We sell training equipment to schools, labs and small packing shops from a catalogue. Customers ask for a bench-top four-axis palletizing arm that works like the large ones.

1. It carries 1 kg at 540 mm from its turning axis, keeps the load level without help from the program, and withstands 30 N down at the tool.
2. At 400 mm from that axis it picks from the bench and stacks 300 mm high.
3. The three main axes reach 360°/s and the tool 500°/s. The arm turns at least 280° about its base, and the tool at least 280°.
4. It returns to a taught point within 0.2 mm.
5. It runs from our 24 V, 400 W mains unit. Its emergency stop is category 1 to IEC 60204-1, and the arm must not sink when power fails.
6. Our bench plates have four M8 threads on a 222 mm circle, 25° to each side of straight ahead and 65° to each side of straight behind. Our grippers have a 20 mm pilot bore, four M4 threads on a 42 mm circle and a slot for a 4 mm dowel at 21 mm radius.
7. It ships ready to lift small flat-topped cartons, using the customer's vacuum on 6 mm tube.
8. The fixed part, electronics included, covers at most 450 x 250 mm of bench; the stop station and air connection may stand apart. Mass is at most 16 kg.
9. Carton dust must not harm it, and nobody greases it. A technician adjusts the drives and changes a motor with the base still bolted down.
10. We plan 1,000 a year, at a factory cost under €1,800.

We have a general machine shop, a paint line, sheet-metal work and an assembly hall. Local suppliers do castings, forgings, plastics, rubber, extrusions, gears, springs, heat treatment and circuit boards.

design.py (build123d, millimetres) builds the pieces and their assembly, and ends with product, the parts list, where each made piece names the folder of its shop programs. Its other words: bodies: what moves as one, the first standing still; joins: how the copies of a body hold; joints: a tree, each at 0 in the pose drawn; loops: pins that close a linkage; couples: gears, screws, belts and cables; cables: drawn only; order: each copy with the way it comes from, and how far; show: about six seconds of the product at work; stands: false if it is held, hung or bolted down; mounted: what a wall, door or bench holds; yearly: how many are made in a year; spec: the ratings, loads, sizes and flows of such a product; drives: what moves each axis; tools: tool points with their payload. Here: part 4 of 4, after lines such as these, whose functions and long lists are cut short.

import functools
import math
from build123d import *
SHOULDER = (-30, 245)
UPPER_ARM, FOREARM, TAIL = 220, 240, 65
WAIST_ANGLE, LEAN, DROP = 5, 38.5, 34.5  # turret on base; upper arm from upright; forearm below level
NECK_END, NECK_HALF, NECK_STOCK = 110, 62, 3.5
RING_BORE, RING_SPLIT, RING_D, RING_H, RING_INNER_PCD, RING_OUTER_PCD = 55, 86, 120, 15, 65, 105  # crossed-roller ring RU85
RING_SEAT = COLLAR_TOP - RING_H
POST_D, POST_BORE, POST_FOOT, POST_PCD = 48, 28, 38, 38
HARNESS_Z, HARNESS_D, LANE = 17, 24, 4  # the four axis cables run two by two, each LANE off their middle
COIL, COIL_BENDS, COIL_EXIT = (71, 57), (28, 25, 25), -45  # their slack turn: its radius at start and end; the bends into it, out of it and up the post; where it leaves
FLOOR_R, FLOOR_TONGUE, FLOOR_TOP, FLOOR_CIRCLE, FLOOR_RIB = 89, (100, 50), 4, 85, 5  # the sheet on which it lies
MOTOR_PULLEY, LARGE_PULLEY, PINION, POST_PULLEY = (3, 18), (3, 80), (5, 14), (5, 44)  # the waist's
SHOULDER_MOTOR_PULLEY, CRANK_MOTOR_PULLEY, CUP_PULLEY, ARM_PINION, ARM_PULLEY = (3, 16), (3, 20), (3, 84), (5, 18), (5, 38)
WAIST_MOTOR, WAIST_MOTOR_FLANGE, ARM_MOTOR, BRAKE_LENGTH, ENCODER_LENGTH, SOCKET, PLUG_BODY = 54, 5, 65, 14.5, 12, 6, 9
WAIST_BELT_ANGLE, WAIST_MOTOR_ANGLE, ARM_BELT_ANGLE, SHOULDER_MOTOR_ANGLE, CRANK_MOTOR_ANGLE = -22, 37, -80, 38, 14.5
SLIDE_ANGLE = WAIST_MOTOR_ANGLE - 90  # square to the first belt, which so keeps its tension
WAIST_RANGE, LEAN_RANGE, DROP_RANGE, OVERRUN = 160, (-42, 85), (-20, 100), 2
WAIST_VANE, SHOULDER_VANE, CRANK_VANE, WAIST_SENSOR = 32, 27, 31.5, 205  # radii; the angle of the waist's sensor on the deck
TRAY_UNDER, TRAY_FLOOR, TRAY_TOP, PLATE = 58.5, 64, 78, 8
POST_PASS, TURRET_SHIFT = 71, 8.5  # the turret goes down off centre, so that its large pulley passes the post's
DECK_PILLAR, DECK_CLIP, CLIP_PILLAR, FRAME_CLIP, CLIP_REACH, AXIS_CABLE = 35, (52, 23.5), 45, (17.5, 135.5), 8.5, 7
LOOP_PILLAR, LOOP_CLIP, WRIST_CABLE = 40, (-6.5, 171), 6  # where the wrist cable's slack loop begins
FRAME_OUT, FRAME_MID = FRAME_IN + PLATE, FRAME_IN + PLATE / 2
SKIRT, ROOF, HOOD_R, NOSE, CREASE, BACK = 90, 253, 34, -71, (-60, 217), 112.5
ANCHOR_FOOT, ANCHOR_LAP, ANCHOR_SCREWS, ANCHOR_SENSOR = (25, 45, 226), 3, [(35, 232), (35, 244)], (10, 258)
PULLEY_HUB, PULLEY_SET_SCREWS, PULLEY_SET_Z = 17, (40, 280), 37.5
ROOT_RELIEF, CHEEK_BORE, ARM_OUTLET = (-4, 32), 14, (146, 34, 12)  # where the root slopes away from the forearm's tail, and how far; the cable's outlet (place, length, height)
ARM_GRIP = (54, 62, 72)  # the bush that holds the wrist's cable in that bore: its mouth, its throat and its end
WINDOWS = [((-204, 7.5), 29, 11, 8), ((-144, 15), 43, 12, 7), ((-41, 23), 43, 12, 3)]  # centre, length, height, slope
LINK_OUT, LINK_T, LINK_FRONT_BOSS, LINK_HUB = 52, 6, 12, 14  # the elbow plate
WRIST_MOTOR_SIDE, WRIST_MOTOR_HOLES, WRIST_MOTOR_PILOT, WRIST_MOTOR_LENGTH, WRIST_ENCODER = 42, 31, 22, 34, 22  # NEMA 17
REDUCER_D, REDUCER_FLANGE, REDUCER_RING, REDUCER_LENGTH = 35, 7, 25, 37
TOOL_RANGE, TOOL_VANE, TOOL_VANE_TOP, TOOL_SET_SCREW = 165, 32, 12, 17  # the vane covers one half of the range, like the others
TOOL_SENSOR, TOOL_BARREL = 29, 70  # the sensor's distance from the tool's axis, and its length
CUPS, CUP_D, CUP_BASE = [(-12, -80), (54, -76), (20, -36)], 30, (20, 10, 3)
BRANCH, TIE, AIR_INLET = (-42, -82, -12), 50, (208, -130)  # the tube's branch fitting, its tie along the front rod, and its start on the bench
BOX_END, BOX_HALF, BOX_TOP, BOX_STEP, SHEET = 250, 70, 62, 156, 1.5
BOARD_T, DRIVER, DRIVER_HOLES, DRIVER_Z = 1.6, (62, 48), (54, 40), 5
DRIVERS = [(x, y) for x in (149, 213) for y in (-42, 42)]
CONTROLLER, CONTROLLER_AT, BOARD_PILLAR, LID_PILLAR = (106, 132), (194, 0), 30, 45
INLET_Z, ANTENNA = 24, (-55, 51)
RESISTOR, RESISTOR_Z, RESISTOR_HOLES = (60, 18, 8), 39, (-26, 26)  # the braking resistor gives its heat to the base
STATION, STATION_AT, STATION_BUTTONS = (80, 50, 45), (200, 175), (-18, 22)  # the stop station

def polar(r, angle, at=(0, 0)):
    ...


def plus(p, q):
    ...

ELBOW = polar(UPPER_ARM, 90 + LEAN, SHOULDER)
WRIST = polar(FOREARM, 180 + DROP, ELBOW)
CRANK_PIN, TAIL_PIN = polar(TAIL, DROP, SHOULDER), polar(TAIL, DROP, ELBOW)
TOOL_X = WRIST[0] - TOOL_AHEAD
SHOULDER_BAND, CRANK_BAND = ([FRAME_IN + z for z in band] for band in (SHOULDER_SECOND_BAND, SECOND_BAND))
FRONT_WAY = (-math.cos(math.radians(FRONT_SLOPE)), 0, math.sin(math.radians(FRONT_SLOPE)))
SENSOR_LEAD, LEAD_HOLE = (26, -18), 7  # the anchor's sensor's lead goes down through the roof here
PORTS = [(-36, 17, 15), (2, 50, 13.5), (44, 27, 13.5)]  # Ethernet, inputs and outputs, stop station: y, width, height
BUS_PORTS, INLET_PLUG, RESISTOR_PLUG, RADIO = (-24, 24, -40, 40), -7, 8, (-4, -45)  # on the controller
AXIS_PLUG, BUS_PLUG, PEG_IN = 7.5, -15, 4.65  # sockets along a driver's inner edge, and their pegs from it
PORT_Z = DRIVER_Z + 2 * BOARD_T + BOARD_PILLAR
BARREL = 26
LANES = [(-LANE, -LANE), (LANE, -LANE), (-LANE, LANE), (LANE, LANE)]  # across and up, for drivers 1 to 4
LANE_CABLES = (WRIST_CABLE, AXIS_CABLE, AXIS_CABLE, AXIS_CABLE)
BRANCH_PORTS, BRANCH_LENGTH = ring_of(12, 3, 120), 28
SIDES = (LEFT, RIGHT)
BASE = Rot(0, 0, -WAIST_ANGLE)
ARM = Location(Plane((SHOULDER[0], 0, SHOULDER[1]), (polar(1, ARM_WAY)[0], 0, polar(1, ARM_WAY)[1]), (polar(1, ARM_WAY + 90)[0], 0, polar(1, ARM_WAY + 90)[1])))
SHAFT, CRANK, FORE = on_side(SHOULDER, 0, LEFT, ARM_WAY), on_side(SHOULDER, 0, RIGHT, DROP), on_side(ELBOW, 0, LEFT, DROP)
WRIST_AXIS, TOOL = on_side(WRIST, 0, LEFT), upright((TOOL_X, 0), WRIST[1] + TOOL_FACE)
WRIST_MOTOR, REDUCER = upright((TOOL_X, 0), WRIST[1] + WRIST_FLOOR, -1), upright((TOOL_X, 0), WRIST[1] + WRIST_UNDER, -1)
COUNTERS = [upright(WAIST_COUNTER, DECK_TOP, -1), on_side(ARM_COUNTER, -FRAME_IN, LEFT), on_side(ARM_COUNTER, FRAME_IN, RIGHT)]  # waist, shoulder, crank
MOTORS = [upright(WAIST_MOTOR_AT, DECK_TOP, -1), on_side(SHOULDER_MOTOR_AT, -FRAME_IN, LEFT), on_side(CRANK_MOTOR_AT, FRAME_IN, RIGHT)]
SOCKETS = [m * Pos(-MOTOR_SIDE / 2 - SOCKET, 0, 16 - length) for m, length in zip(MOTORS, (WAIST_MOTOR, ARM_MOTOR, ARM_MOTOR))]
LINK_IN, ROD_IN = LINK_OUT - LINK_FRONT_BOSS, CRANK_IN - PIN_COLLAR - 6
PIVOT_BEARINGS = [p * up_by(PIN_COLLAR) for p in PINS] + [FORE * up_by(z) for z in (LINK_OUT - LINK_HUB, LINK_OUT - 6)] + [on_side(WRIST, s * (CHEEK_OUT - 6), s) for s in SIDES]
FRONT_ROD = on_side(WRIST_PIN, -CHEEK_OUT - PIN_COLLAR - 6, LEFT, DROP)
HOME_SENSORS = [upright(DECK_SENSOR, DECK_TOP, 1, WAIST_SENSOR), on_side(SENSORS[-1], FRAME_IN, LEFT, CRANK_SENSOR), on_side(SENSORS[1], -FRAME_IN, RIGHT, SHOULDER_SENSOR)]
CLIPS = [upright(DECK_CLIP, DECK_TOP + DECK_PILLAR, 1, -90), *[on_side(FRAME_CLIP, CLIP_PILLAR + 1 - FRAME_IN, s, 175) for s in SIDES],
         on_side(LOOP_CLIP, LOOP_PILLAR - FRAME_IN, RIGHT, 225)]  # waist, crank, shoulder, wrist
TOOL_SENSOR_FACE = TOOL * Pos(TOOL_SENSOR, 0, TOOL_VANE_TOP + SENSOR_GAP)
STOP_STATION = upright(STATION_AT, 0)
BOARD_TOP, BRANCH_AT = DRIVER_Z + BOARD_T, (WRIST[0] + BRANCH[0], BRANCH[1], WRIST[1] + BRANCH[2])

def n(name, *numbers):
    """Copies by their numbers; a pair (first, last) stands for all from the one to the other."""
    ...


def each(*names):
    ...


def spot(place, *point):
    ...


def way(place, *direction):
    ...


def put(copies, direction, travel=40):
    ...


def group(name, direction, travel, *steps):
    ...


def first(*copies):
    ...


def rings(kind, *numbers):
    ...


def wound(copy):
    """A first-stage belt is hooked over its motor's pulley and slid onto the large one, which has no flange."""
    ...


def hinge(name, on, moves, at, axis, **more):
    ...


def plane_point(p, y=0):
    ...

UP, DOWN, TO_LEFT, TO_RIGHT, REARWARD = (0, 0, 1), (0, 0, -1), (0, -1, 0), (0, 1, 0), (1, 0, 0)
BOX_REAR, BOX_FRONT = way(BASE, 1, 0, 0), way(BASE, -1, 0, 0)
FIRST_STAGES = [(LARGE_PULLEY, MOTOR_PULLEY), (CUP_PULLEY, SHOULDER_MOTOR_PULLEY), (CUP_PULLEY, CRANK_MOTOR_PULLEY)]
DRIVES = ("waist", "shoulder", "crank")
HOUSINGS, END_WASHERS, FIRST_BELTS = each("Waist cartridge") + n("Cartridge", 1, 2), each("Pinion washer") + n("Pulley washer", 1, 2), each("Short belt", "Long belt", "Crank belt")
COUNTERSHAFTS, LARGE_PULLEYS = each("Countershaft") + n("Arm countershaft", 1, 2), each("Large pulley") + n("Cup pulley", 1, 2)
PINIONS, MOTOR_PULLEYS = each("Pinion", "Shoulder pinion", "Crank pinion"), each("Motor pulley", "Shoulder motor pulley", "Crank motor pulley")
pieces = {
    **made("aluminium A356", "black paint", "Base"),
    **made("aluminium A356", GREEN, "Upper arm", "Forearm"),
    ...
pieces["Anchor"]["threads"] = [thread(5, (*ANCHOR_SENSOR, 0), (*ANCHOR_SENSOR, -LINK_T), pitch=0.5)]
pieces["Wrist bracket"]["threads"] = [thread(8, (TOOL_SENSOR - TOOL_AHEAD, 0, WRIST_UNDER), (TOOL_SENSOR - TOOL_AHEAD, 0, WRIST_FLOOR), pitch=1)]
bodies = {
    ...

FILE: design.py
    **{f"{drive} rotor": [rotor, MOTOR_PULLEYS[k - 1], f"Motor set screw-{k}"] for k, (drive, rotor) in enumerate(zip(DRIVES, each("Waist motor rotor") + n("Arm motor rotor", 1, 2)), 1)},
}

joins = [[a, b, "press"] for a, b in [
    *zip(n("Pinion bearing outer", (1, 3)) + n("Shaft bearing outer", (1, 5)), 2 * HOUSINGS + n("Forearm", 1, 1)),
    *zip(n("Shoulder bearing outer", (1, 4)), each("Left frame", "Right frame", "Crank pulley", "Crank pulley")),
    *zip(n("Pivot bearing outer", (1, 10)), n("Rear rod", 1, 1, 2) + each("Front rod") + n("Rear rod", 2) + each("Front rod", "Elbow plate", "Elbow plate", "Wrist bracket", "Wrist bracket")),
    *zip(n("Rod pin", (1, 3)) + n("Long rod pin", 1, 2), each("Anchor", "Elbow plate", "Wrist bracket", "Forearm", "Elbow plate")),
    *zip(n("Dowel", (1, 6)), each("Turntable", "Turntable", "Left frame", "Left frame", "Deck", "Deck")),
    *zip(n("Belt flange", 1, 2) + each("Tool dowel", "Post liner", "Arm grip"), each("Shoulder pulley", "Crank pulley", "Tool hub", "Waist post", "Upper arm")),
    *zip(n("Straight plug", 1, 2) + each("Angled plug"), each("Waist motor stator") + n("Arm motor stator", 1, 2)),
    *[(copy, "Box tray-1") for copy in n("Board standoff", (1, 16)) + n("Clinch nut", 1, 2)]]]
joins += [["Harness bush-1", "Box tray-1", "snap"], ["Lead bush-1", "Centre shell-1", "snap"], ["Circlip-1", "Shoulder shaft-1", "snap"], ["Tube tie-1", "Front rod-1", "tie"]]
joins += [[a, b, "glue"] for a, b in zip(each("Turret stop", "Arm grommet", "Slot trim"), each("Turntable", "Upper arm", "Centre shell"))]
joins += [[copy, "Forearm-1", "snap"] for copy in each("Inlet grommet", "Window grommet")] + [[copy, "Box tray-1", "glue"] for copy in n("Thermal pad", (1, 4))]

# The controller also keeps upper arm and crank 27 to 154 degrees apart, so that the drive parallelogram never folds;
# each range below is the axis's whole one, which it reaches only with the other axis moved
# A buffer stands 2 degrees past each end of the three main ranges, but only 1 past the shoulder's rear end. To go home, shoulder and forearm run at one speed, each toward the edge of
# its vane; the two edges leave them 65 degrees apart, so from any pose the angle between them only draws nearer to that.
# Waist and tool each run toward their vane's edge too, so the tool never winds its tube past either end of its range.
# The tool's range is the axis's own; with this cup plate the controller keeps it between -165 and 30, where the branch fitting and its tube clear the wrist bracket and the forearm.
joints = [
    hinge("waist", "base", "turret", [0, 0, RING_SEAT + RING_H / 2], UP, range=[side * WAIST_RANGE - WAIST_ANGLE for side in SIDES]),
    hinge("shoulder", "turret", "upper arm", plane_point(SHOULDER), TO_LEFT, range=[end - LEAN for end in LEAN_RANGE], after={"forearm": 27 - DROP}),
    hinge("forearm", "turret", "crank", plane_point(SHOULDER, sum(CRANK_BAND) / 2), TO_LEFT, range=[end - DROP for end in DROP_RANGE]),
    hinge("elbow", "upper arm", "forearm", plane_point(ELBOW), TO_LEFT),
    hinge("crank pin", "crank", "drive rod", plane_point(CRANK_PIN, ROD_IN + 3), TO_LEFT),
    hinge("anchor pin", "turret", "levelling rod", spot(PIVOT_BEARINGS[0], 0, 0, 3), TO_LEFT),
    hinge("plate pivot", "upper arm", "elbow plate", plane_point(ELBOW, LINK_HUB / 2 - LINK_OUT), TO_LEFT),
    hinge("front pin", "elbow plate", "front rod", spot(PIVOT_BEARINGS[5], 0, 0, 3), TO_LEFT),
    hinge("wrist pivot", "forearm", "wrist", plane_point(WRIST), TO_LEFT),
    hinge("tool", "wrist", "tool", spot(REDUCER, 0, 0, REDUCER_RING + 6), UP, range=[-TOOL_RANGE, TOOL_RANGE]),
    hinge("wrist rotor", "wrist", "wrist rotor", spot(WRIST_MOTOR, 0, 0, -4), UP),
    *[hinge(f"{drive} countershaft", "turret", f"{drive} countershaft", spot(place, 0, 0, -3), axis) for drive, place, axis in zip(DRIVES, COUNTERS, (UP, TO_LEFT, TO_LEFT))],
    *[hinge(f"{drive} rotor", "turret", f"{drive} rotor", spot(place, 0, 0, -5), axis) for drive, place, axis in zip(DRIVES, MOTORS, (UP, TO_LEFT, TO_LEFT))],
]
loops = [{"between": pair, "at": spot(PIVOT_BEARINGS[k], 0, 0, 3), "axis": TO_LEFT} for pair, k in ((["drive rod", "forearm"], 4), (["levelling rod", "elbow plate"], 1), (["front rod", "wrist"], 3))]
couples = [
    {"follows": "waist countershaft", "drive": "waist", "ratio": -POST_PULLEY[1] / PINION[1], "between": ["Pinion-1", "Waist post-1"], "belt": "Waist belt-1"},
    {"follows": "shoulder countershaft", "drive": "shoulder", "ratio": ARM_PULLEY[1] / ARM_PINION[1], "between": ["Shoulder pinion-1", "Shoulder pulley-1"], "belt": "Shoulder belt-1"},
    {"follows": "crank countershaft", "drive": "forearm", "ratio": ARM_PULLEY[1] / ARM_PINION[1], "between": ["Crank pinion-1", "Crank pulley-1"], "belt": "Arm belt-1"},
    *[{"follows": f"{drive} rotor", "drive": f"{drive} countershaft", "ratio": large[1] / small[1], "between": wheels, "belt": belt}
      for drive, (large, small), belt, *wheels in zip(DRIVES, FIRST_STAGES, FIRST_BELTS, MOTOR_PULLEYS, LARGE_PULLEYS)],
    {"follows": "wrist rotor", "drive": "tool", "ratio": 10, "between": ["Reducer sun-1", "Reducer carrier-1"], "unit": True},
]


# ---- Order of assembly
def ways(k):
    """Out of, back from and across the plate of drive k."""
    return [way(COUNTERS[k - 1], *direction) for direction in (UP, DOWN, REARWARD)]


def cartridge_steps(k):
    """The cartridge of drive k is built aside and screwed to the inner face of its plate."""
    out, back, across = ways(k)
    shaft = [first(HOUSINGS[k - 1]), put(rings("Pinion", k), back), put(f"Counter sleeve-{k}", out), put(rings("Shaft", k), out), put(COUNTERSHAFTS[k - 1], out, 60), put(f"Counter key-{k}", across, 10), put(PINIONS[k - 1], back)]
    end = [put(END_WASHERS[k - 1], back), put(f"Pulley screw-{k}", back)]
    if k == 1:
        return [*group("cartridge 1", back, 40, *shaft), put(n("Cartridge washer", 1, 2), back), put(n("Cartridge screw", 1, 2), back), put("Jack screw-1", (*polar(1, SLIDE_ANGLE), 0), 20), put("Waist belt-1", back), *end]
    return [*group(f"cartridge {k}", back, 40, *shaft, *end), *[put(n(name, 2 * k - 3, 2 * k - 2), out) for name in ("Eccentric washer", "Eccentric screw")]]


def motor_steps(k, motor, travel=40):
    out, back, across = ways(k)
    steps = group(f"motor {k}", back, travel, first(*motor), put(MOTOR_PULLEYS[k - 1], out), put(f"Motor set screw-{k}", across, 10))
    if k == 1:
        return [*steps, put(n("Waist motor nut", (1, 4)), out), put(n("Waist motor screw", (1, 4)), back, 70)]
    return [*steps, put(n("Motor screw", (4 * k - 7, 4 * k - 4)), out)]


def large_pulley_steps(k):
    out = ways(k)[0]
    return [put(LARGE_PULLEYS[k - 1], out), put(n("Pulley screw", (4 * k, 4 * k + 3)), out), wound(FIRST_BELTS[k - 1])]


def arm_motor(k):
    return [f"Arm motor {part}-{k}" for part in ("stator", "rotor", "brake", "encoder")]


def cap_steps(direction, *numbers):
    return [put(n("Cap washer", *numbers), direction, 15), put(n("Cap screw", *numbers), direction, 15)]


def rod_group(name, rod_copy, *bearings):
    return {"group": name, "steps": [first(rod_copy), *[put(rings("Pivot", k), TO_LEFT, 15) for k in bearings]]}


ALONG_ARM = way(ARM, 1, 0, 0)
# Every screw on a shaft, pulley, pivot or stop goes in with thread locker, and the bearings' outer rings and the keys with retaining compound.
# Each drive is tensioned at its cartridge first and then at its motor, with only the covers off: an arm's by a bar through the frame, the waist's by its jack screw.
# Both arm motors come out with only the covers off, by way of the motor plate. For an arm's output belt the yoke is unbolted and laid aside on its cable,
# and the right frame is drawn off; the turret and its cables stay.
# The axis cables are plugged into the drivers and led out through the base before the controller goes in; their far ends, crimped already,
# get their plugs' housings once they have been drawn through post and arm.
order = [
    first("Base-1"),
    *group("box", BOX_REAR, 40, first("Box tray-1"), put(n("Board standoff", (1, 16)), DOWN), put(n("Clinch nut", 1, 2), BOX_FRONT, 5), put("Harness bush-1", BOX_REAR, 10)), put(n("Box screw", (1, 4)), BOX_REAR, 20),
    put(n("Thermal pad", (1, 4)), UP, 70), put(n("Driver board", (1, 4)), UP, 70), put(n("Board screw", (1, 9)), UP, 70), put("Braking resistor-1", BOX_REAR, 20), put(n("Resistor screw", 1, 2), BOX_REAR, 20),
    put(n("Board pillar", (1, 5)), UP, 70), put(n("Lid pillar", 1, 2), UP, 70),
    put("Controller board-1", UP), put(n("Board screw", (10, 14)), UP),
    {"group": "lid", "steps": [first("Box lid-1"), put(each("Power inlet", "Antenna"), BOX_REAR), put(each("Inlet nut", "Antenna nut"), BOX_FRONT)]},
    {"put": ["@lid"], "path": [[5 * v for v in BOX_REAR], [0, 0, 4], [145 * v for v in BOX_REAR]]}, put(n("Lid screw", 1, 2), UP, 10), put(n("Lid screw", 3, 4), BOX_REAR),
    put("Base stop-1", UP), put(each("Waist bearing outer", "Waist bearing inner"), UP), put(n("Ring screw", (1, 8)), UP),
    *group("turntable", UP, 40, first("Turntable-1"), put("Turret stop-1", DOWN), put(n("Dowel", 1, 2), UP)), put(n("Turntable screw", (1, 8)), UP),
    put("Waist post-1", UP, 60), put(n("Post screw", (1, 4)), DOWN), put("Post liner-1", UP, 110), put("Base floor-1", DOWN), put(n("Floor screw", (1, 4)), DOWN),
    {"group": "turret", "steps": [
           first("Left frame-1"), put(rings("Shoulder", 1), TO_LEFT), put(n("Dowel", 3, 4), DOWN), *cartridge_steps(2),
           put(n("Buffer", 1, 2) + n("Flat sensor", 3), TO_RIGHT), put(n("Buffer screw", 1, 2), TO_LEFT), put("Sensor screw-3", TO_RIGHT),
           put(n("Cross spacer", (1, 3)), TO_RIGHT, 100), put(n("Spacer screw", (1, 3)), TO_LEFT),
           put("Shoulder shaft-1", TO_LEFT, 120), put("Shoulder key-1", ALONG_ARM, 20), put("Shoulder belt-1", TO_RIGHT, 100),
           *group("shoulder pulley", TO_RIGHT, 100, first("Shoulder pulley-1"), put("Belt flange-1", TO_RIGHT)),
           *[put(f"Pulley set screw-{k}", way(SHAFT, *polar(1, angle), 0), 15) for k, angle in enumerate(PULLEY_SET_SCREWS, 1)], put("Shoulder spacer-1", TO_RIGHT, 60),
           put(each("Clip pillar", "Loop pillar"), TO_RIGHT, 60), put(["Cable clip-2", "Small clip-1"], TO_RIGHT), put("Cable clip-3", TO_RIGHT), put(n("Clip screw", 2, 3), TO_RIGHT),
           *group("crank", TO_RIGHT, 60, first("Crank pulley-1"), put("Belt flange-2", TO_LEFT), put(rings("Shoulder", 3), TO_LEFT), put("Shoulder spacer-2", TO_RIGHT), put("Shoulder spacer-3", TO_RIGHT),
                  put(rings("Shoulder", 4), TO_RIGHT), put("Arm belt-1", TO_RIGHT), put("Crank-1", TO_RIGHT), put(n("Crank screw", (1, 6)), TO_RIGHT)),
           put("Wave spring-1", TO_RIGHT), put("Circlip-1", TO_RIGHT),
           *group("deck", DOWN, 90, first("Deck-1"), put(n("Dowel", 5, 6), UP), put(n("Frame block", 1, 2), UP), put(n("Frame screw", (4, 7)), DOWN), *cartridge_steps(1),
                  *motor_steps(1, each("Waist motor stator", "Waist motor rotor", "Waist motor encoder")), put("Deck pillar-1", UP), put("Cable clip-1", UP), put("Clip screw-1", UP)),
           put(n("Frame screw", (1, 3)), DOWN), *large_pulley_steps(1)]},
    {"put": ["@turret"], "path": [[0, 0, 22], [*polar(TURRET_SHIFT, WAIST_BELT_ANGLE), 0], [0, 0, 60]]},
    put(n("Deck screw", (1, 5)), UP, 20), {"put": ["Flat sensor-1"], "path": [[*polar(4.5, WAIST_SENSOR), 0], [0, 0, 25], [-50, 0, 0]]}, {"put": ["Sensor screw-1"], "path": [[0, 0, 30], [-50, 0, 0]]},
    {"put": ["Straight plug-1"], "path": [[-4, 0, 0], [0, 70, 0]]}, put("Cross spacer-4", TO_RIGHT, 100), put("Spacer screw-4", TO_LEFT),
    *group("right frame", TO_RIGHT, 80, first("Right frame-1"), put(rings("Shoulder", 2), TO_RIGHT), *cartridge_steps(3), put(n("Flat sensor", 2) + n("Buffer", 3), TO_LEFT), put("Buffer screw-3", TO_RIGHT), put("Sensor screw-2", TO_LEFT)),
    put(n("Block screw", 1, 2) + n("Spacer screw", 7, 8), TO_RIGHT), put("Idle hub-1", TO_RIGHT),
    *group("shell", plane_point(polar(1, 100)), 200, first("Centre shell-1"), put("Slot trim-1", plane_point(polar(1, 100)), 10), put("Lead bush-1", UP, 10)), put(n("Shell screw", (1, 4)), FRONT_WAY), put("Shell screw-5", UP),
    *group("upper arm", ALONG_ARM, 80, first("Upper arm-1"), put("Target screw-1", TO_LEFT), put("Arm grommet-1", TO_RIGHT, 15), put("Arm grip-1", way(ARM, -1, 0, 0), 30)),
    put("Hub pin-1", TO_LEFT), put("Hub pin-2", TO_RIGHT), put(n("Hub screw", (1, 6)) + n("Hub pin screw", 1), TO_LEFT), put(n("Hub screw", (7, 12)) + n("Hub pin screw", 2), TO_RIGHT),
    *motor_steps(2, arm_motor(1), 130), {"put": ["Straight plug-2"], "path": [[-4, 0, 0], [0, 70, 0]]},
    *group("motor plate", TO_RIGHT, 110, first("Motor plate-1"), *motor_steps(3, arm_motor(2))), put(n("Plate screw", 1, 2) + n("Spacer screw", 5, 6), TO_RIGHT), put("Shell screw-6", UP),
    {"put": ["Angled plug-1"], "path": [[-4, 0, 0], [0, 0, 32], [0, 70, 0]]}, *large_pulley_steps(2), *large_pulley_steps(3),
    *group("forearm", ALONG_ARM, 60, first("Forearm-1"), put(each("Inlet grommet", "Window grommet"), TO_RIGHT, 15),
           put(rings("Shaft", 4), TO_LEFT), put("Elbow sleeve-1", TO_RIGHT), put(rings("Shaft", 5), TO_RIGHT), put("Long rod pin-1", TO_RIGHT),
           rod_group("drive rod", "Rear rod-2", 3, 5), put("@drive rod", TO_RIGHT), *cap_steps(TO_RIGHT, 5), put("Crank shim-1", TO_RIGHT)),
    put("Elbow shaft-1", TO_RIGHT, 100), put("Elbow set screw-1", ALONG_ARM, 15), put("Elbow spacer-1", TO_LEFT),
    put("Crank pin-1", TO_RIGHT), *cap_steps(TO_LEFT, 3),
    *group("anchor", TO_LEFT, 50, first("Anchor-1"), put("Rod pin-1", TO_LEFT), put("Barrel sensor-1", TO_RIGHT), put("Sensor nut-1", TO_RIGHT)), put(n("Anchor screw", 1, 2), TO_LEFT),
    *group("wrist", way(FORE, -1, 0, 0), 60, first("Wrist bracket-1"), put("Rod pin-3", TO_LEFT), put("Tool sensor-1", DOWN), put("Tool sensor nut-1", UP), put(each("Wrist motor stator", "Wrist motor rotor", "Wrist motor encoder"), UP),
           put(each("Reducer flange", "Reducer ring gear", "Reducer bearing cap", "Reducer sun", "Reducer carrier"), DOWN), put(n("Reducer screw", (1, 4)), DOWN)),
    put("Wrist shaft-1", TO_RIGHT, 80), put("Pivot shim-2", TO_LEFT), put("Pivot shim-3", TO_RIGHT), put(rings("Pivot", 9), TO_LEFT), put(rings("Pivot", 10), TO_RIGHT), *cap_steps(TO_LEFT, 8), *cap_steps(TO_RIGHT, 9),
    *group("elbow plate", TO_LEFT, 50, first("Elbow plate-1"), put(rings("Pivot", 7), TO_RIGHT), put("Pivot shim-1", TO_LEFT), put(rings("Pivot", 8), TO_LEFT), put("Rod pin-2", TO_LEFT), put("Long rod pin-2", TO_RIGHT),
           rod_group("front rod", "Front rod-1", 4, 6), put("@front rod", TO_RIGHT), *cap_steps(TO_RIGHT, 6)),
    *cap_steps(TO_LEFT, 4, 7),
    rod_group("levelling rod", "Rear rod-1", 1, 2), put("@levelling rod", TO_LEFT), *cap_steps(TO_LEFT, 1, 2),
    put("Tool key-1", REARWARD, 10),
    *group("tool", DOWN, 40, first("Tool hub-1"), put("Tool dowel-1", UP), put("Tool plate-1", DOWN), put(n("Tool screw", (1, 4)), UP), put(n("Cup base", (1, 3)), UP), put(n("Cup holder", (1, 3)), UP),
           put(n("Suction cup", (1, 3)), DOWN)),
    put("Hub washer-1", DOWN), put("Hub end screw-1", DOWN), put("Hub set screw-1", TO_LEFT),
    put("Cover pillar-1", TO_LEFT), put("Cover pillar-2", TO_RIGHT), put("Rear cover-1", REARWARD, 160), put(n("Rear cover screw", (1, 4)), REARWARD), put("Rear cover screw-5", TO_LEFT), put("Rear cover screw-6", TO_RIGHT),
    put("Left cover-1", TO_LEFT), put("Right cover-1", TO_RIGHT), put(n("Cover screw", (1, 4)), TO_LEFT), put(n("Cover screw", (5, 8)), TO_RIGHT),
    put(each("Stop station", "Stop button", "Reset button", "Station gland"), UP), put("Air inlet-1", UP), put("Branch fitting-1", TO_LEFT), {"put": ["Tube tie-1"], "in_place": "tied"},
]


# ---- Cables
def lead(d, *points, finish="black rubber"):
    return {"d": d, "finish": finish, "through": [[body, [round(v, 2) for v in point], list(heading)] for body, point, heading in points]}


def boxed(point, heading):
    return "base", spot(BASE, *point), way(BASE, *heading)


def on(body, place, point, heading):
    return body, spot(place, *point), way(place, *heading)


AHEAD, PLUG_Z, PLUG_DEPTH = (-1, 0, 0), BOARD_TOP + 3, 8
PLUG_Y = DRIVERS[1][1] - DRIVER[1] / 2 + PLUG_DEPTH


def slack_turn():
    """The middle of the four cables on the base's floor, as (point, heading): aside from the grommet, once round clockwise, and curling in toward the post."""
    (outer, inner), (entry, curl, _) = COIL, COIL_BENDS
    start, end = -math.degrees(math.asin(entry / (outer + entry))), COIL_EXIT + math.degrees(math.asin(curl / (inner - curl))) - 360
    spiral = [(outer + (inner - outer) * step / 10, start + (end - start) * step / 10) for step in range(11)]
    return ([(polar(entry, 135 + start / 2, polar(outer + entry, start)), 225 + start / 2)] + [(polar(r, angle), angle - 90) for r, angle in spiral]
            + [(polar(curl, end - turn, polar(inner - curl, end)), end - turn - 90) for turn in (36, 72, 108)])


def axis_cable(k, *rest):
    """From driver k along the lane between the boards, through the grommet, round the base and up the post."""
    (x, y), (across, high), rise = DRIVERS[k], LANES[k], COIL_BENDS[2]
    side, lying, aside = math.copysign(1, y), FLOOR_TOP + AXIS_CABLE / 2 + LANE + high, polar(across, COIL_EXIT + 90)
    x -= side * AXIS_PLUG
    turn = [boxed((*polar(across, heading - 90, at), lying + 2 * (step == 0)), (*polar(1, heading), -0.15 * (step == 0))) for step, (at, heading) in enumerate(slack_turn())]
    shaft, (inward, up) = polar(high, COIL_EXIT, aside), polar(rise - high, -135, (rise, lying - high + rise))
    return lead(LANE_CABLES[k], boxed((x, side * PLUG_Y, PLUG_Z), (0, -side, 0)), *[boxed((along, across, HARNESS_Z + high), AHEAD) for along in (x - 24, NECK_END - 12)], *turn,
                boxed((*polar(inward, COIL_EXIT, aside), up), (*polar(-1, COIL_EXIT), 1)), boxed((*shaft, POST_FOOT), UP), ("turret", (*shaft, TRAY_TOP), UP), *rest)


def bus_cable(k, port):
    (x, y), edge = DRIVERS[k], CONTROLLER_AT[0] - CONTROLLER[0] / 2
    side = math.copysign(1, y)
    x -= side * BUS_PLUG
    lane = [boxed((edge - 3, side * 12, 14), AHEAD)] * (x > edge + 12)
    return lead(5, boxed((x, side * PLUG_Y, PLUG_Z), (0, -side, 0)), *lane, boxed((edge - 16, (side * 10 + port) / 2, 28), UP), boxed((edge - 3, port, PORT_Z + 3), REARWARD), boxed((edge + PLUG_DEPTH, port, PORT_Z + 3), REARWARD))


def cup_tube(k, port):
    start = (BRANCH_AT[0] + BRANCH_PORTS[port][0], BRANCH_AT[1] + BRANCH_PORTS[port][1], BRANCH_AT[2] - BRANCH_LENGTH + 5)
    return lead(6, ("tool", start, DOWN), on("tool", TOOL, (*CUPS[k], 14), DOWN), finish="white plastic")


def clipped(k, bore, sense=1):
    return on("turret", CLIPS[k], (CLIP_REACH, 0, bore / 2 + 1), (0, sense, 0))

WAIST_PLUG, SHOULDER_PLUG, CRANK_PLUG = (Vector(spot(place, -PLUG_BODY / 2, y, 0)) for place, y in zip(SOCKETS, (0, 0, 8)))
WRIST_SOCKET = Vector(spot(WRIST_MOTOR, WRIST_MOTOR_SIDE / 2 + 6, -21, -WRIST_MOTOR_LENGTH - 10))
WRIST_LOOP = [((-26, 190), 90), ((-15.5, 212.5), 50), ((1.5, 245), 95), ((-11, 266.5), 143)]  # (x, z) and heading
# Supply: 24 V 16 A from the separate 400 W mains unit, by the inlet and the controller's 15 A fuse.
# Motor rail: 24 V, 10 A at most, through both stop relays and a soft start, and then a 4 A fuse to each driver. Above 26.5 V, under the supply's
# overvoltage trip, a chopper leads what the motors give back into the braking resistor; the relays' break contacts put that resistor across the rail.
# Brake rail: 24 V behind a 1 A fuse, through contacts of its own in both relays, so after a stop no motor can feed a brake (0.3 A each).
# Logic rail: 24 V behind a 1.5 A resettable fuse, ahead of the relays, for their coils, the sensors, the outputs and each board's regulator.
# Drivers 1 to 4 run tool, waist, forearm and shoulder: one bus cable each from the controller (the three rails, 0.5 mm2, and CAN), and one screened
# axis cable each to the motor's socket (two phases limited to 4 A, 0.5 mm2; RS-422 encoder; brake; home sensor; the shoulder's check mark).
# A sensor's lead branches from the axis cable at the motor's plug.
# Stop, category 1 of IEC 60204-1: each of the button's two contacts sets a latch, and through it a timer for one force-guided relay. The controller reads both and halts
# the axes; the waist, with 1 kg at full reach and full speed, takes 0.52 s at its rated torque. The relays drop 0.75 s after any break, however short, whatever the controller does.
# They pick up again only as the reset button is let go, through both break contacts. If the supply or a driver fails, the resistor brakes the waist, and its buffer takes the rest.
# The station is fixed outside the arm's sweep, and guards are wired in series with it; it is drawn beside the box
# Air: the ejector and its valve stand off the arm, on output 1. At 0.6 bar of vacuum the three cups hold 127 N; 1 kg in a full-speed swing asks 52.
# The blue tube arches freely from the bench and slides in its tie; its points on turret and wrist only give it its shape
# The axis cables are torsion-rated (360 degrees a metre). Each is free for 0.6 m from the grommet, round the base and up the liner to its clip, so the waist twists it 275 degrees a metre at most.
# The wrist's cable is held at its clip and in the upper arm, and between them takes the shoulder's travel as a loop 178 long behind the shaft, between the two belt flanges;
# it is never drawn tight, and bends no closer than three diameters. It takes the elbow's travel as a loop on the right of the fork.
cables = [
    axis_cable(0, ("turret", (-5.5, -0.5, 108), UP), ("turret", (-1, 0, 141), UP), clipped(3, WRIST_CABLE), *[("turret", plane_point(at), plane_point(polar(1, heading))) for at, heading in WRIST_LOOP],
               on("upper arm", ARM, (ARM_GRIP[1], 0, 0), REARWARD), on("upper arm", ARM, (ARM_OUTLET[0] - 20, 0, 0), REARWARD),
               on("upper arm", ARM, (ARM_OUTLET[0] + 3, 12, 0), (1, 1, 0)), on("upper arm", ARM, (UPPER_ARM - 18, 38, -2), REARWARD), on("forearm", FORE, (-18, 19, -34), (-1, 0.3, 0.4)),
               on("forearm", FORE, (*WINDOWS[2][0], -14), (-1, 0, 1)), on("forearm", FORE, (-74, 21, 0), AHEAD), on("forearm", FORE, (-120, 18, 0), (-1, -0.08, 0)), on("forearm", FORE, (-182, 11, 0), (-1, -0.13, 0)),
               on("forearm", FORE, (-208, 7.5, -15), (-0.5, -0.1, -1)), ("wrist", (WRIST[0] + 22, 40, WRIST[1] + 2), DOWN), ("wrist", (WRIST[0] - 2, 44, WRIST[1] - 20), AHEAD),
               ("wrist", (WRIST[0] - 17, 44, WRIST[1] - 20), AHEAD), ("wrist", (WRIST[0] - 39, 42, WRIST[1] + 1), UP), ("wrist", tuple(WRIST_SOCKET), TO_LEFT)),
    axis_cable(1, ("turret", (-5, 6.5, 108), UP), ("turret", (4, 11, 127), (1, 0.5, 0.8)), ("turret", (22, 17.5, 131.5), (1, 0.2, -0.15)), clipped(0, AXIS_CABLE), ("turret", tuple(WAIST_PLUG), REARWARD)),
    axis_cable(2, ("turret", (0, -5.7, 105), UP), clipped(1, AXIS_CABLE, -1), ("turret", tuple(CRANK_PLUG), UP)),
    axis_cable(3, ("turret", (5.7, 0, 105), UP), clipped(2, AXIS_CABLE), ("turret", (11, 6.5, 190), UP), ("turret", tuple(SHOULDER_PLUG), REARWARD)),
    *[bus_cable(k, port) for k, port in enumerate(BUS_PORTS)],
    lead(2.5, on("turret", HOME_SENSORS[0], (5, 0, 4), (0.3, 0, 1)), ("turret", (-41, -30, 98), (0.8, -1, -0.3)), ("turret", (-15, -39, 88.5), (1, -0.2, 0)), ("turret", (20, -36, 88.5), (1, 0.5, 0)),
         ("turret", (41, -7, 88.5), (0.6, 1, 0)), ("turret", (64, 10, 96), (1, 0.4, 0.8)), ("turret", tuple(WAIST_PLUG - (0, 0, 3)), UP)),
    lead(2.5, on("turret", HOME_SENSORS[1], (5, 0, 4), REARWARD), ("turret", (-40, 38, 184), REARWARD), ("turret", (4, 34, 178), REARWARD), ("turret", (18, 8, 179), TO_LEFT), ("turret", tuple(CRANK_PLUG + (1, 0, 14)), (-0.4, -0.4, -1))),
    lead(2.5, on("turret", HOME_SENSORS[2], (5, 0, 4), REARWARD), ("turret", (2, -38, 196), (1, 0, 0.5)), ("turret", (30, -24, 214), (0.7, 1, 0.3)), ("turret", tuple(SHOULDER_PLUG + (0, -4, -3)), (0.3, 1, 0))),
    lead(2.5, ("turret", plane_point(ANCHOR_SENSOR, BARREL - FRAME_OUT - 3), TO_RIGHT), ("turret", (18, -17, 263), REARWARD), ("turret", (*SENSOR_LEAD, ROOF - 1), DOWN), ("turret", (28, -15, 238), (0.3, 0.3, -1)), ("turret", tuple(SHOULDER_PLUG + (0, -4, 3)), (0.6, 1, -0.6))),
    lead(2.5, on("wrist", TOOL_SENSOR_FACE, (0, 0, TOOL_BARREL - 1), UP), ("wrist", (TOOL_X + TOOL_SENSOR - 2, 7, WRIST[1] + 3), (0, 1, 1)), ("wrist", tuple(WRIST_SOCKET + (0, -2, -6)), (0, 1, 1))),
    lead(5, boxed((BOX_END - 10, 0, INLET_Z), AHEAD), boxed((138, -3, INLET_Z + 2), AHEAD), boxed((127, -5, 35), UP), boxed((145, INLET_PLUG, PORT_Z + 5), REARWARD)),
    lead(3, boxed((NECK_END + SHEET + RESISTOR[2] - 1, RESISTOR_PLUG, RESISTOR_Z + 2), REARWARD), boxed((145, RESISTOR_PLUG, PORT_Z + 4), REARWARD)),
    lead(5, on("base", STOP_STATION, (STATION_BUTTONS[1] + 6, 0, STATION[2] - 20), DOWN), on("base", STOP_STATION, (STATION[0] / 2 - 6, 0, 14), REARWARD), on("base", STOP_STATION, (STATION[0] / 2 + 20, 0, 14), REARWARD),
         boxed((296, 110, 6), TO_LEFT), boxed((268, PORTS[2][0], PORT_Z + 5), AHEAD), boxed((BOX_END - 8, PORTS[2][0], PORT_Z + 5), AHEAD)),
    lead(1.2, boxed((BOX_END - 6, *ANTENNA), AHEAD), boxed((222, -44, 56), TO_RIGHT), boxed((232, -22, 57), REARWARD), boxed((242, -34, 57), TO_LEFT), boxed((200, -60, PORT_Z + 12), AHEAD),
         boxed((*plus(CONTROLLER_AT, RADIO), PORT_Z + 2), DOWN)),
    lead(6, ("base", (*AIR_INLET, 8), UP), ("base", (196, -128, 125), (-0.3, 0, 1)), ("turret", (106, -120, 244), (-1, 0, 0.5)), ("turret", (-55, -108, 296), (-1, 0.1, 0.34)), ("front rod", (-286, -66, 371), (-1, 0.2, 0.1)),
         on("front rod", FRONT_ROD, (TIE, 0, 3.3), AHEAD), ("wrist", (-400, -54, 322), (-0.1, -0.5, -1)), ("wrist", (-405, -73, 290), (-0.1, -0.5, -1)), ("tool", (*BRANCH_AT[:2], BRANCH_AT[2] - 5), DOWN), finish="#1f7fd6 plastic"),
    cup_tube(0, 1), cup_tube(1, 2), cup_tube(2, 0),
]
product = {
    "name": "Four-axis palletizing arm, 540 mm, 1 kg",
    "yearly": 1000,
    "pieces": pieces, "bodies": bodies, "joins": joins, "joints": joints, "loops": loops, "couples": couples, "cables": cables, "order": order,
    # Gearing: waist 14, shoulder 11.1, forearm 8.9, tool 10. The brakes hold 14.4 N m at the shoulder and 11.5 at the forearm.
    # With its motor stalled at 1.9 N m the shoulder's belts pull 249 and 696 N, and the forearm's 199 and 557: each is within its working pull, with six teeth or more in mesh.
    # As with any stepper, the torques hold up to about half speed.
    "drives": [{"joint": "waist", "by": each("Waist motor stator", "Waist motor rotor"), "rated": 10, "peak": 15, "speed": 360},
               {"joint": "shoulder", "by": n("Arm motor stator", 1) + n("Arm motor rotor", 1), "rated": 15, "peak": 20, "speed": 360, "brake": True},
               {"joint": "forearm", "by": n("Arm motor stator", 2) + n("Arm motor rotor", 2), "rated": 12, "peak": 16, "speed": 360, "brake": True},
               {"joint": "tool", "by": each("Wrist motor stator", "Wrist motor rotor"), "rated": 2, "peak": 3.2, "speed": 500}],
    "tools": [{"on": "Tool hub-1", "at": spot(TOOL, 0, 0, 0), "payload_kg": 1}],
    "show": [{"move": {"shoulder": 22, "forearm": 8}, "seconds": 0.9}, {"move": {"shoulder": -28, "forearm": -22}, "seconds": 1.1}, {"move": {"waist": -100, "tool": 25}, "seconds": 1.3},
             {"move": {"shoulder": 14, "forearm": 26}, "seconds": 0.9}, {"move": {"shoulder": -20, "forearm": -15}, "seconds": 0.8}, {"move": {"waist": 65, "tool": -65}, "seconds": 1.4},
             {"move": {"waist": 0, "shoulder": 0, "forearm": 0, "tool": 0}, "seconds": 1}],
    "stands": False, "mounted": each("Base", "Air inlet", "Stop station"),
    "spec": {"grams": 13200, "volts": 24, "watts": 400,  # 13 kg net, and 0.2 kg for the cup plate
             "loads": [{"on": "Tool plate-1", "newtons": 30, "way": list(DOWN), "at": spot(TOOL, *CUPS[2], 0)}]},  # the payload at 3 g
}
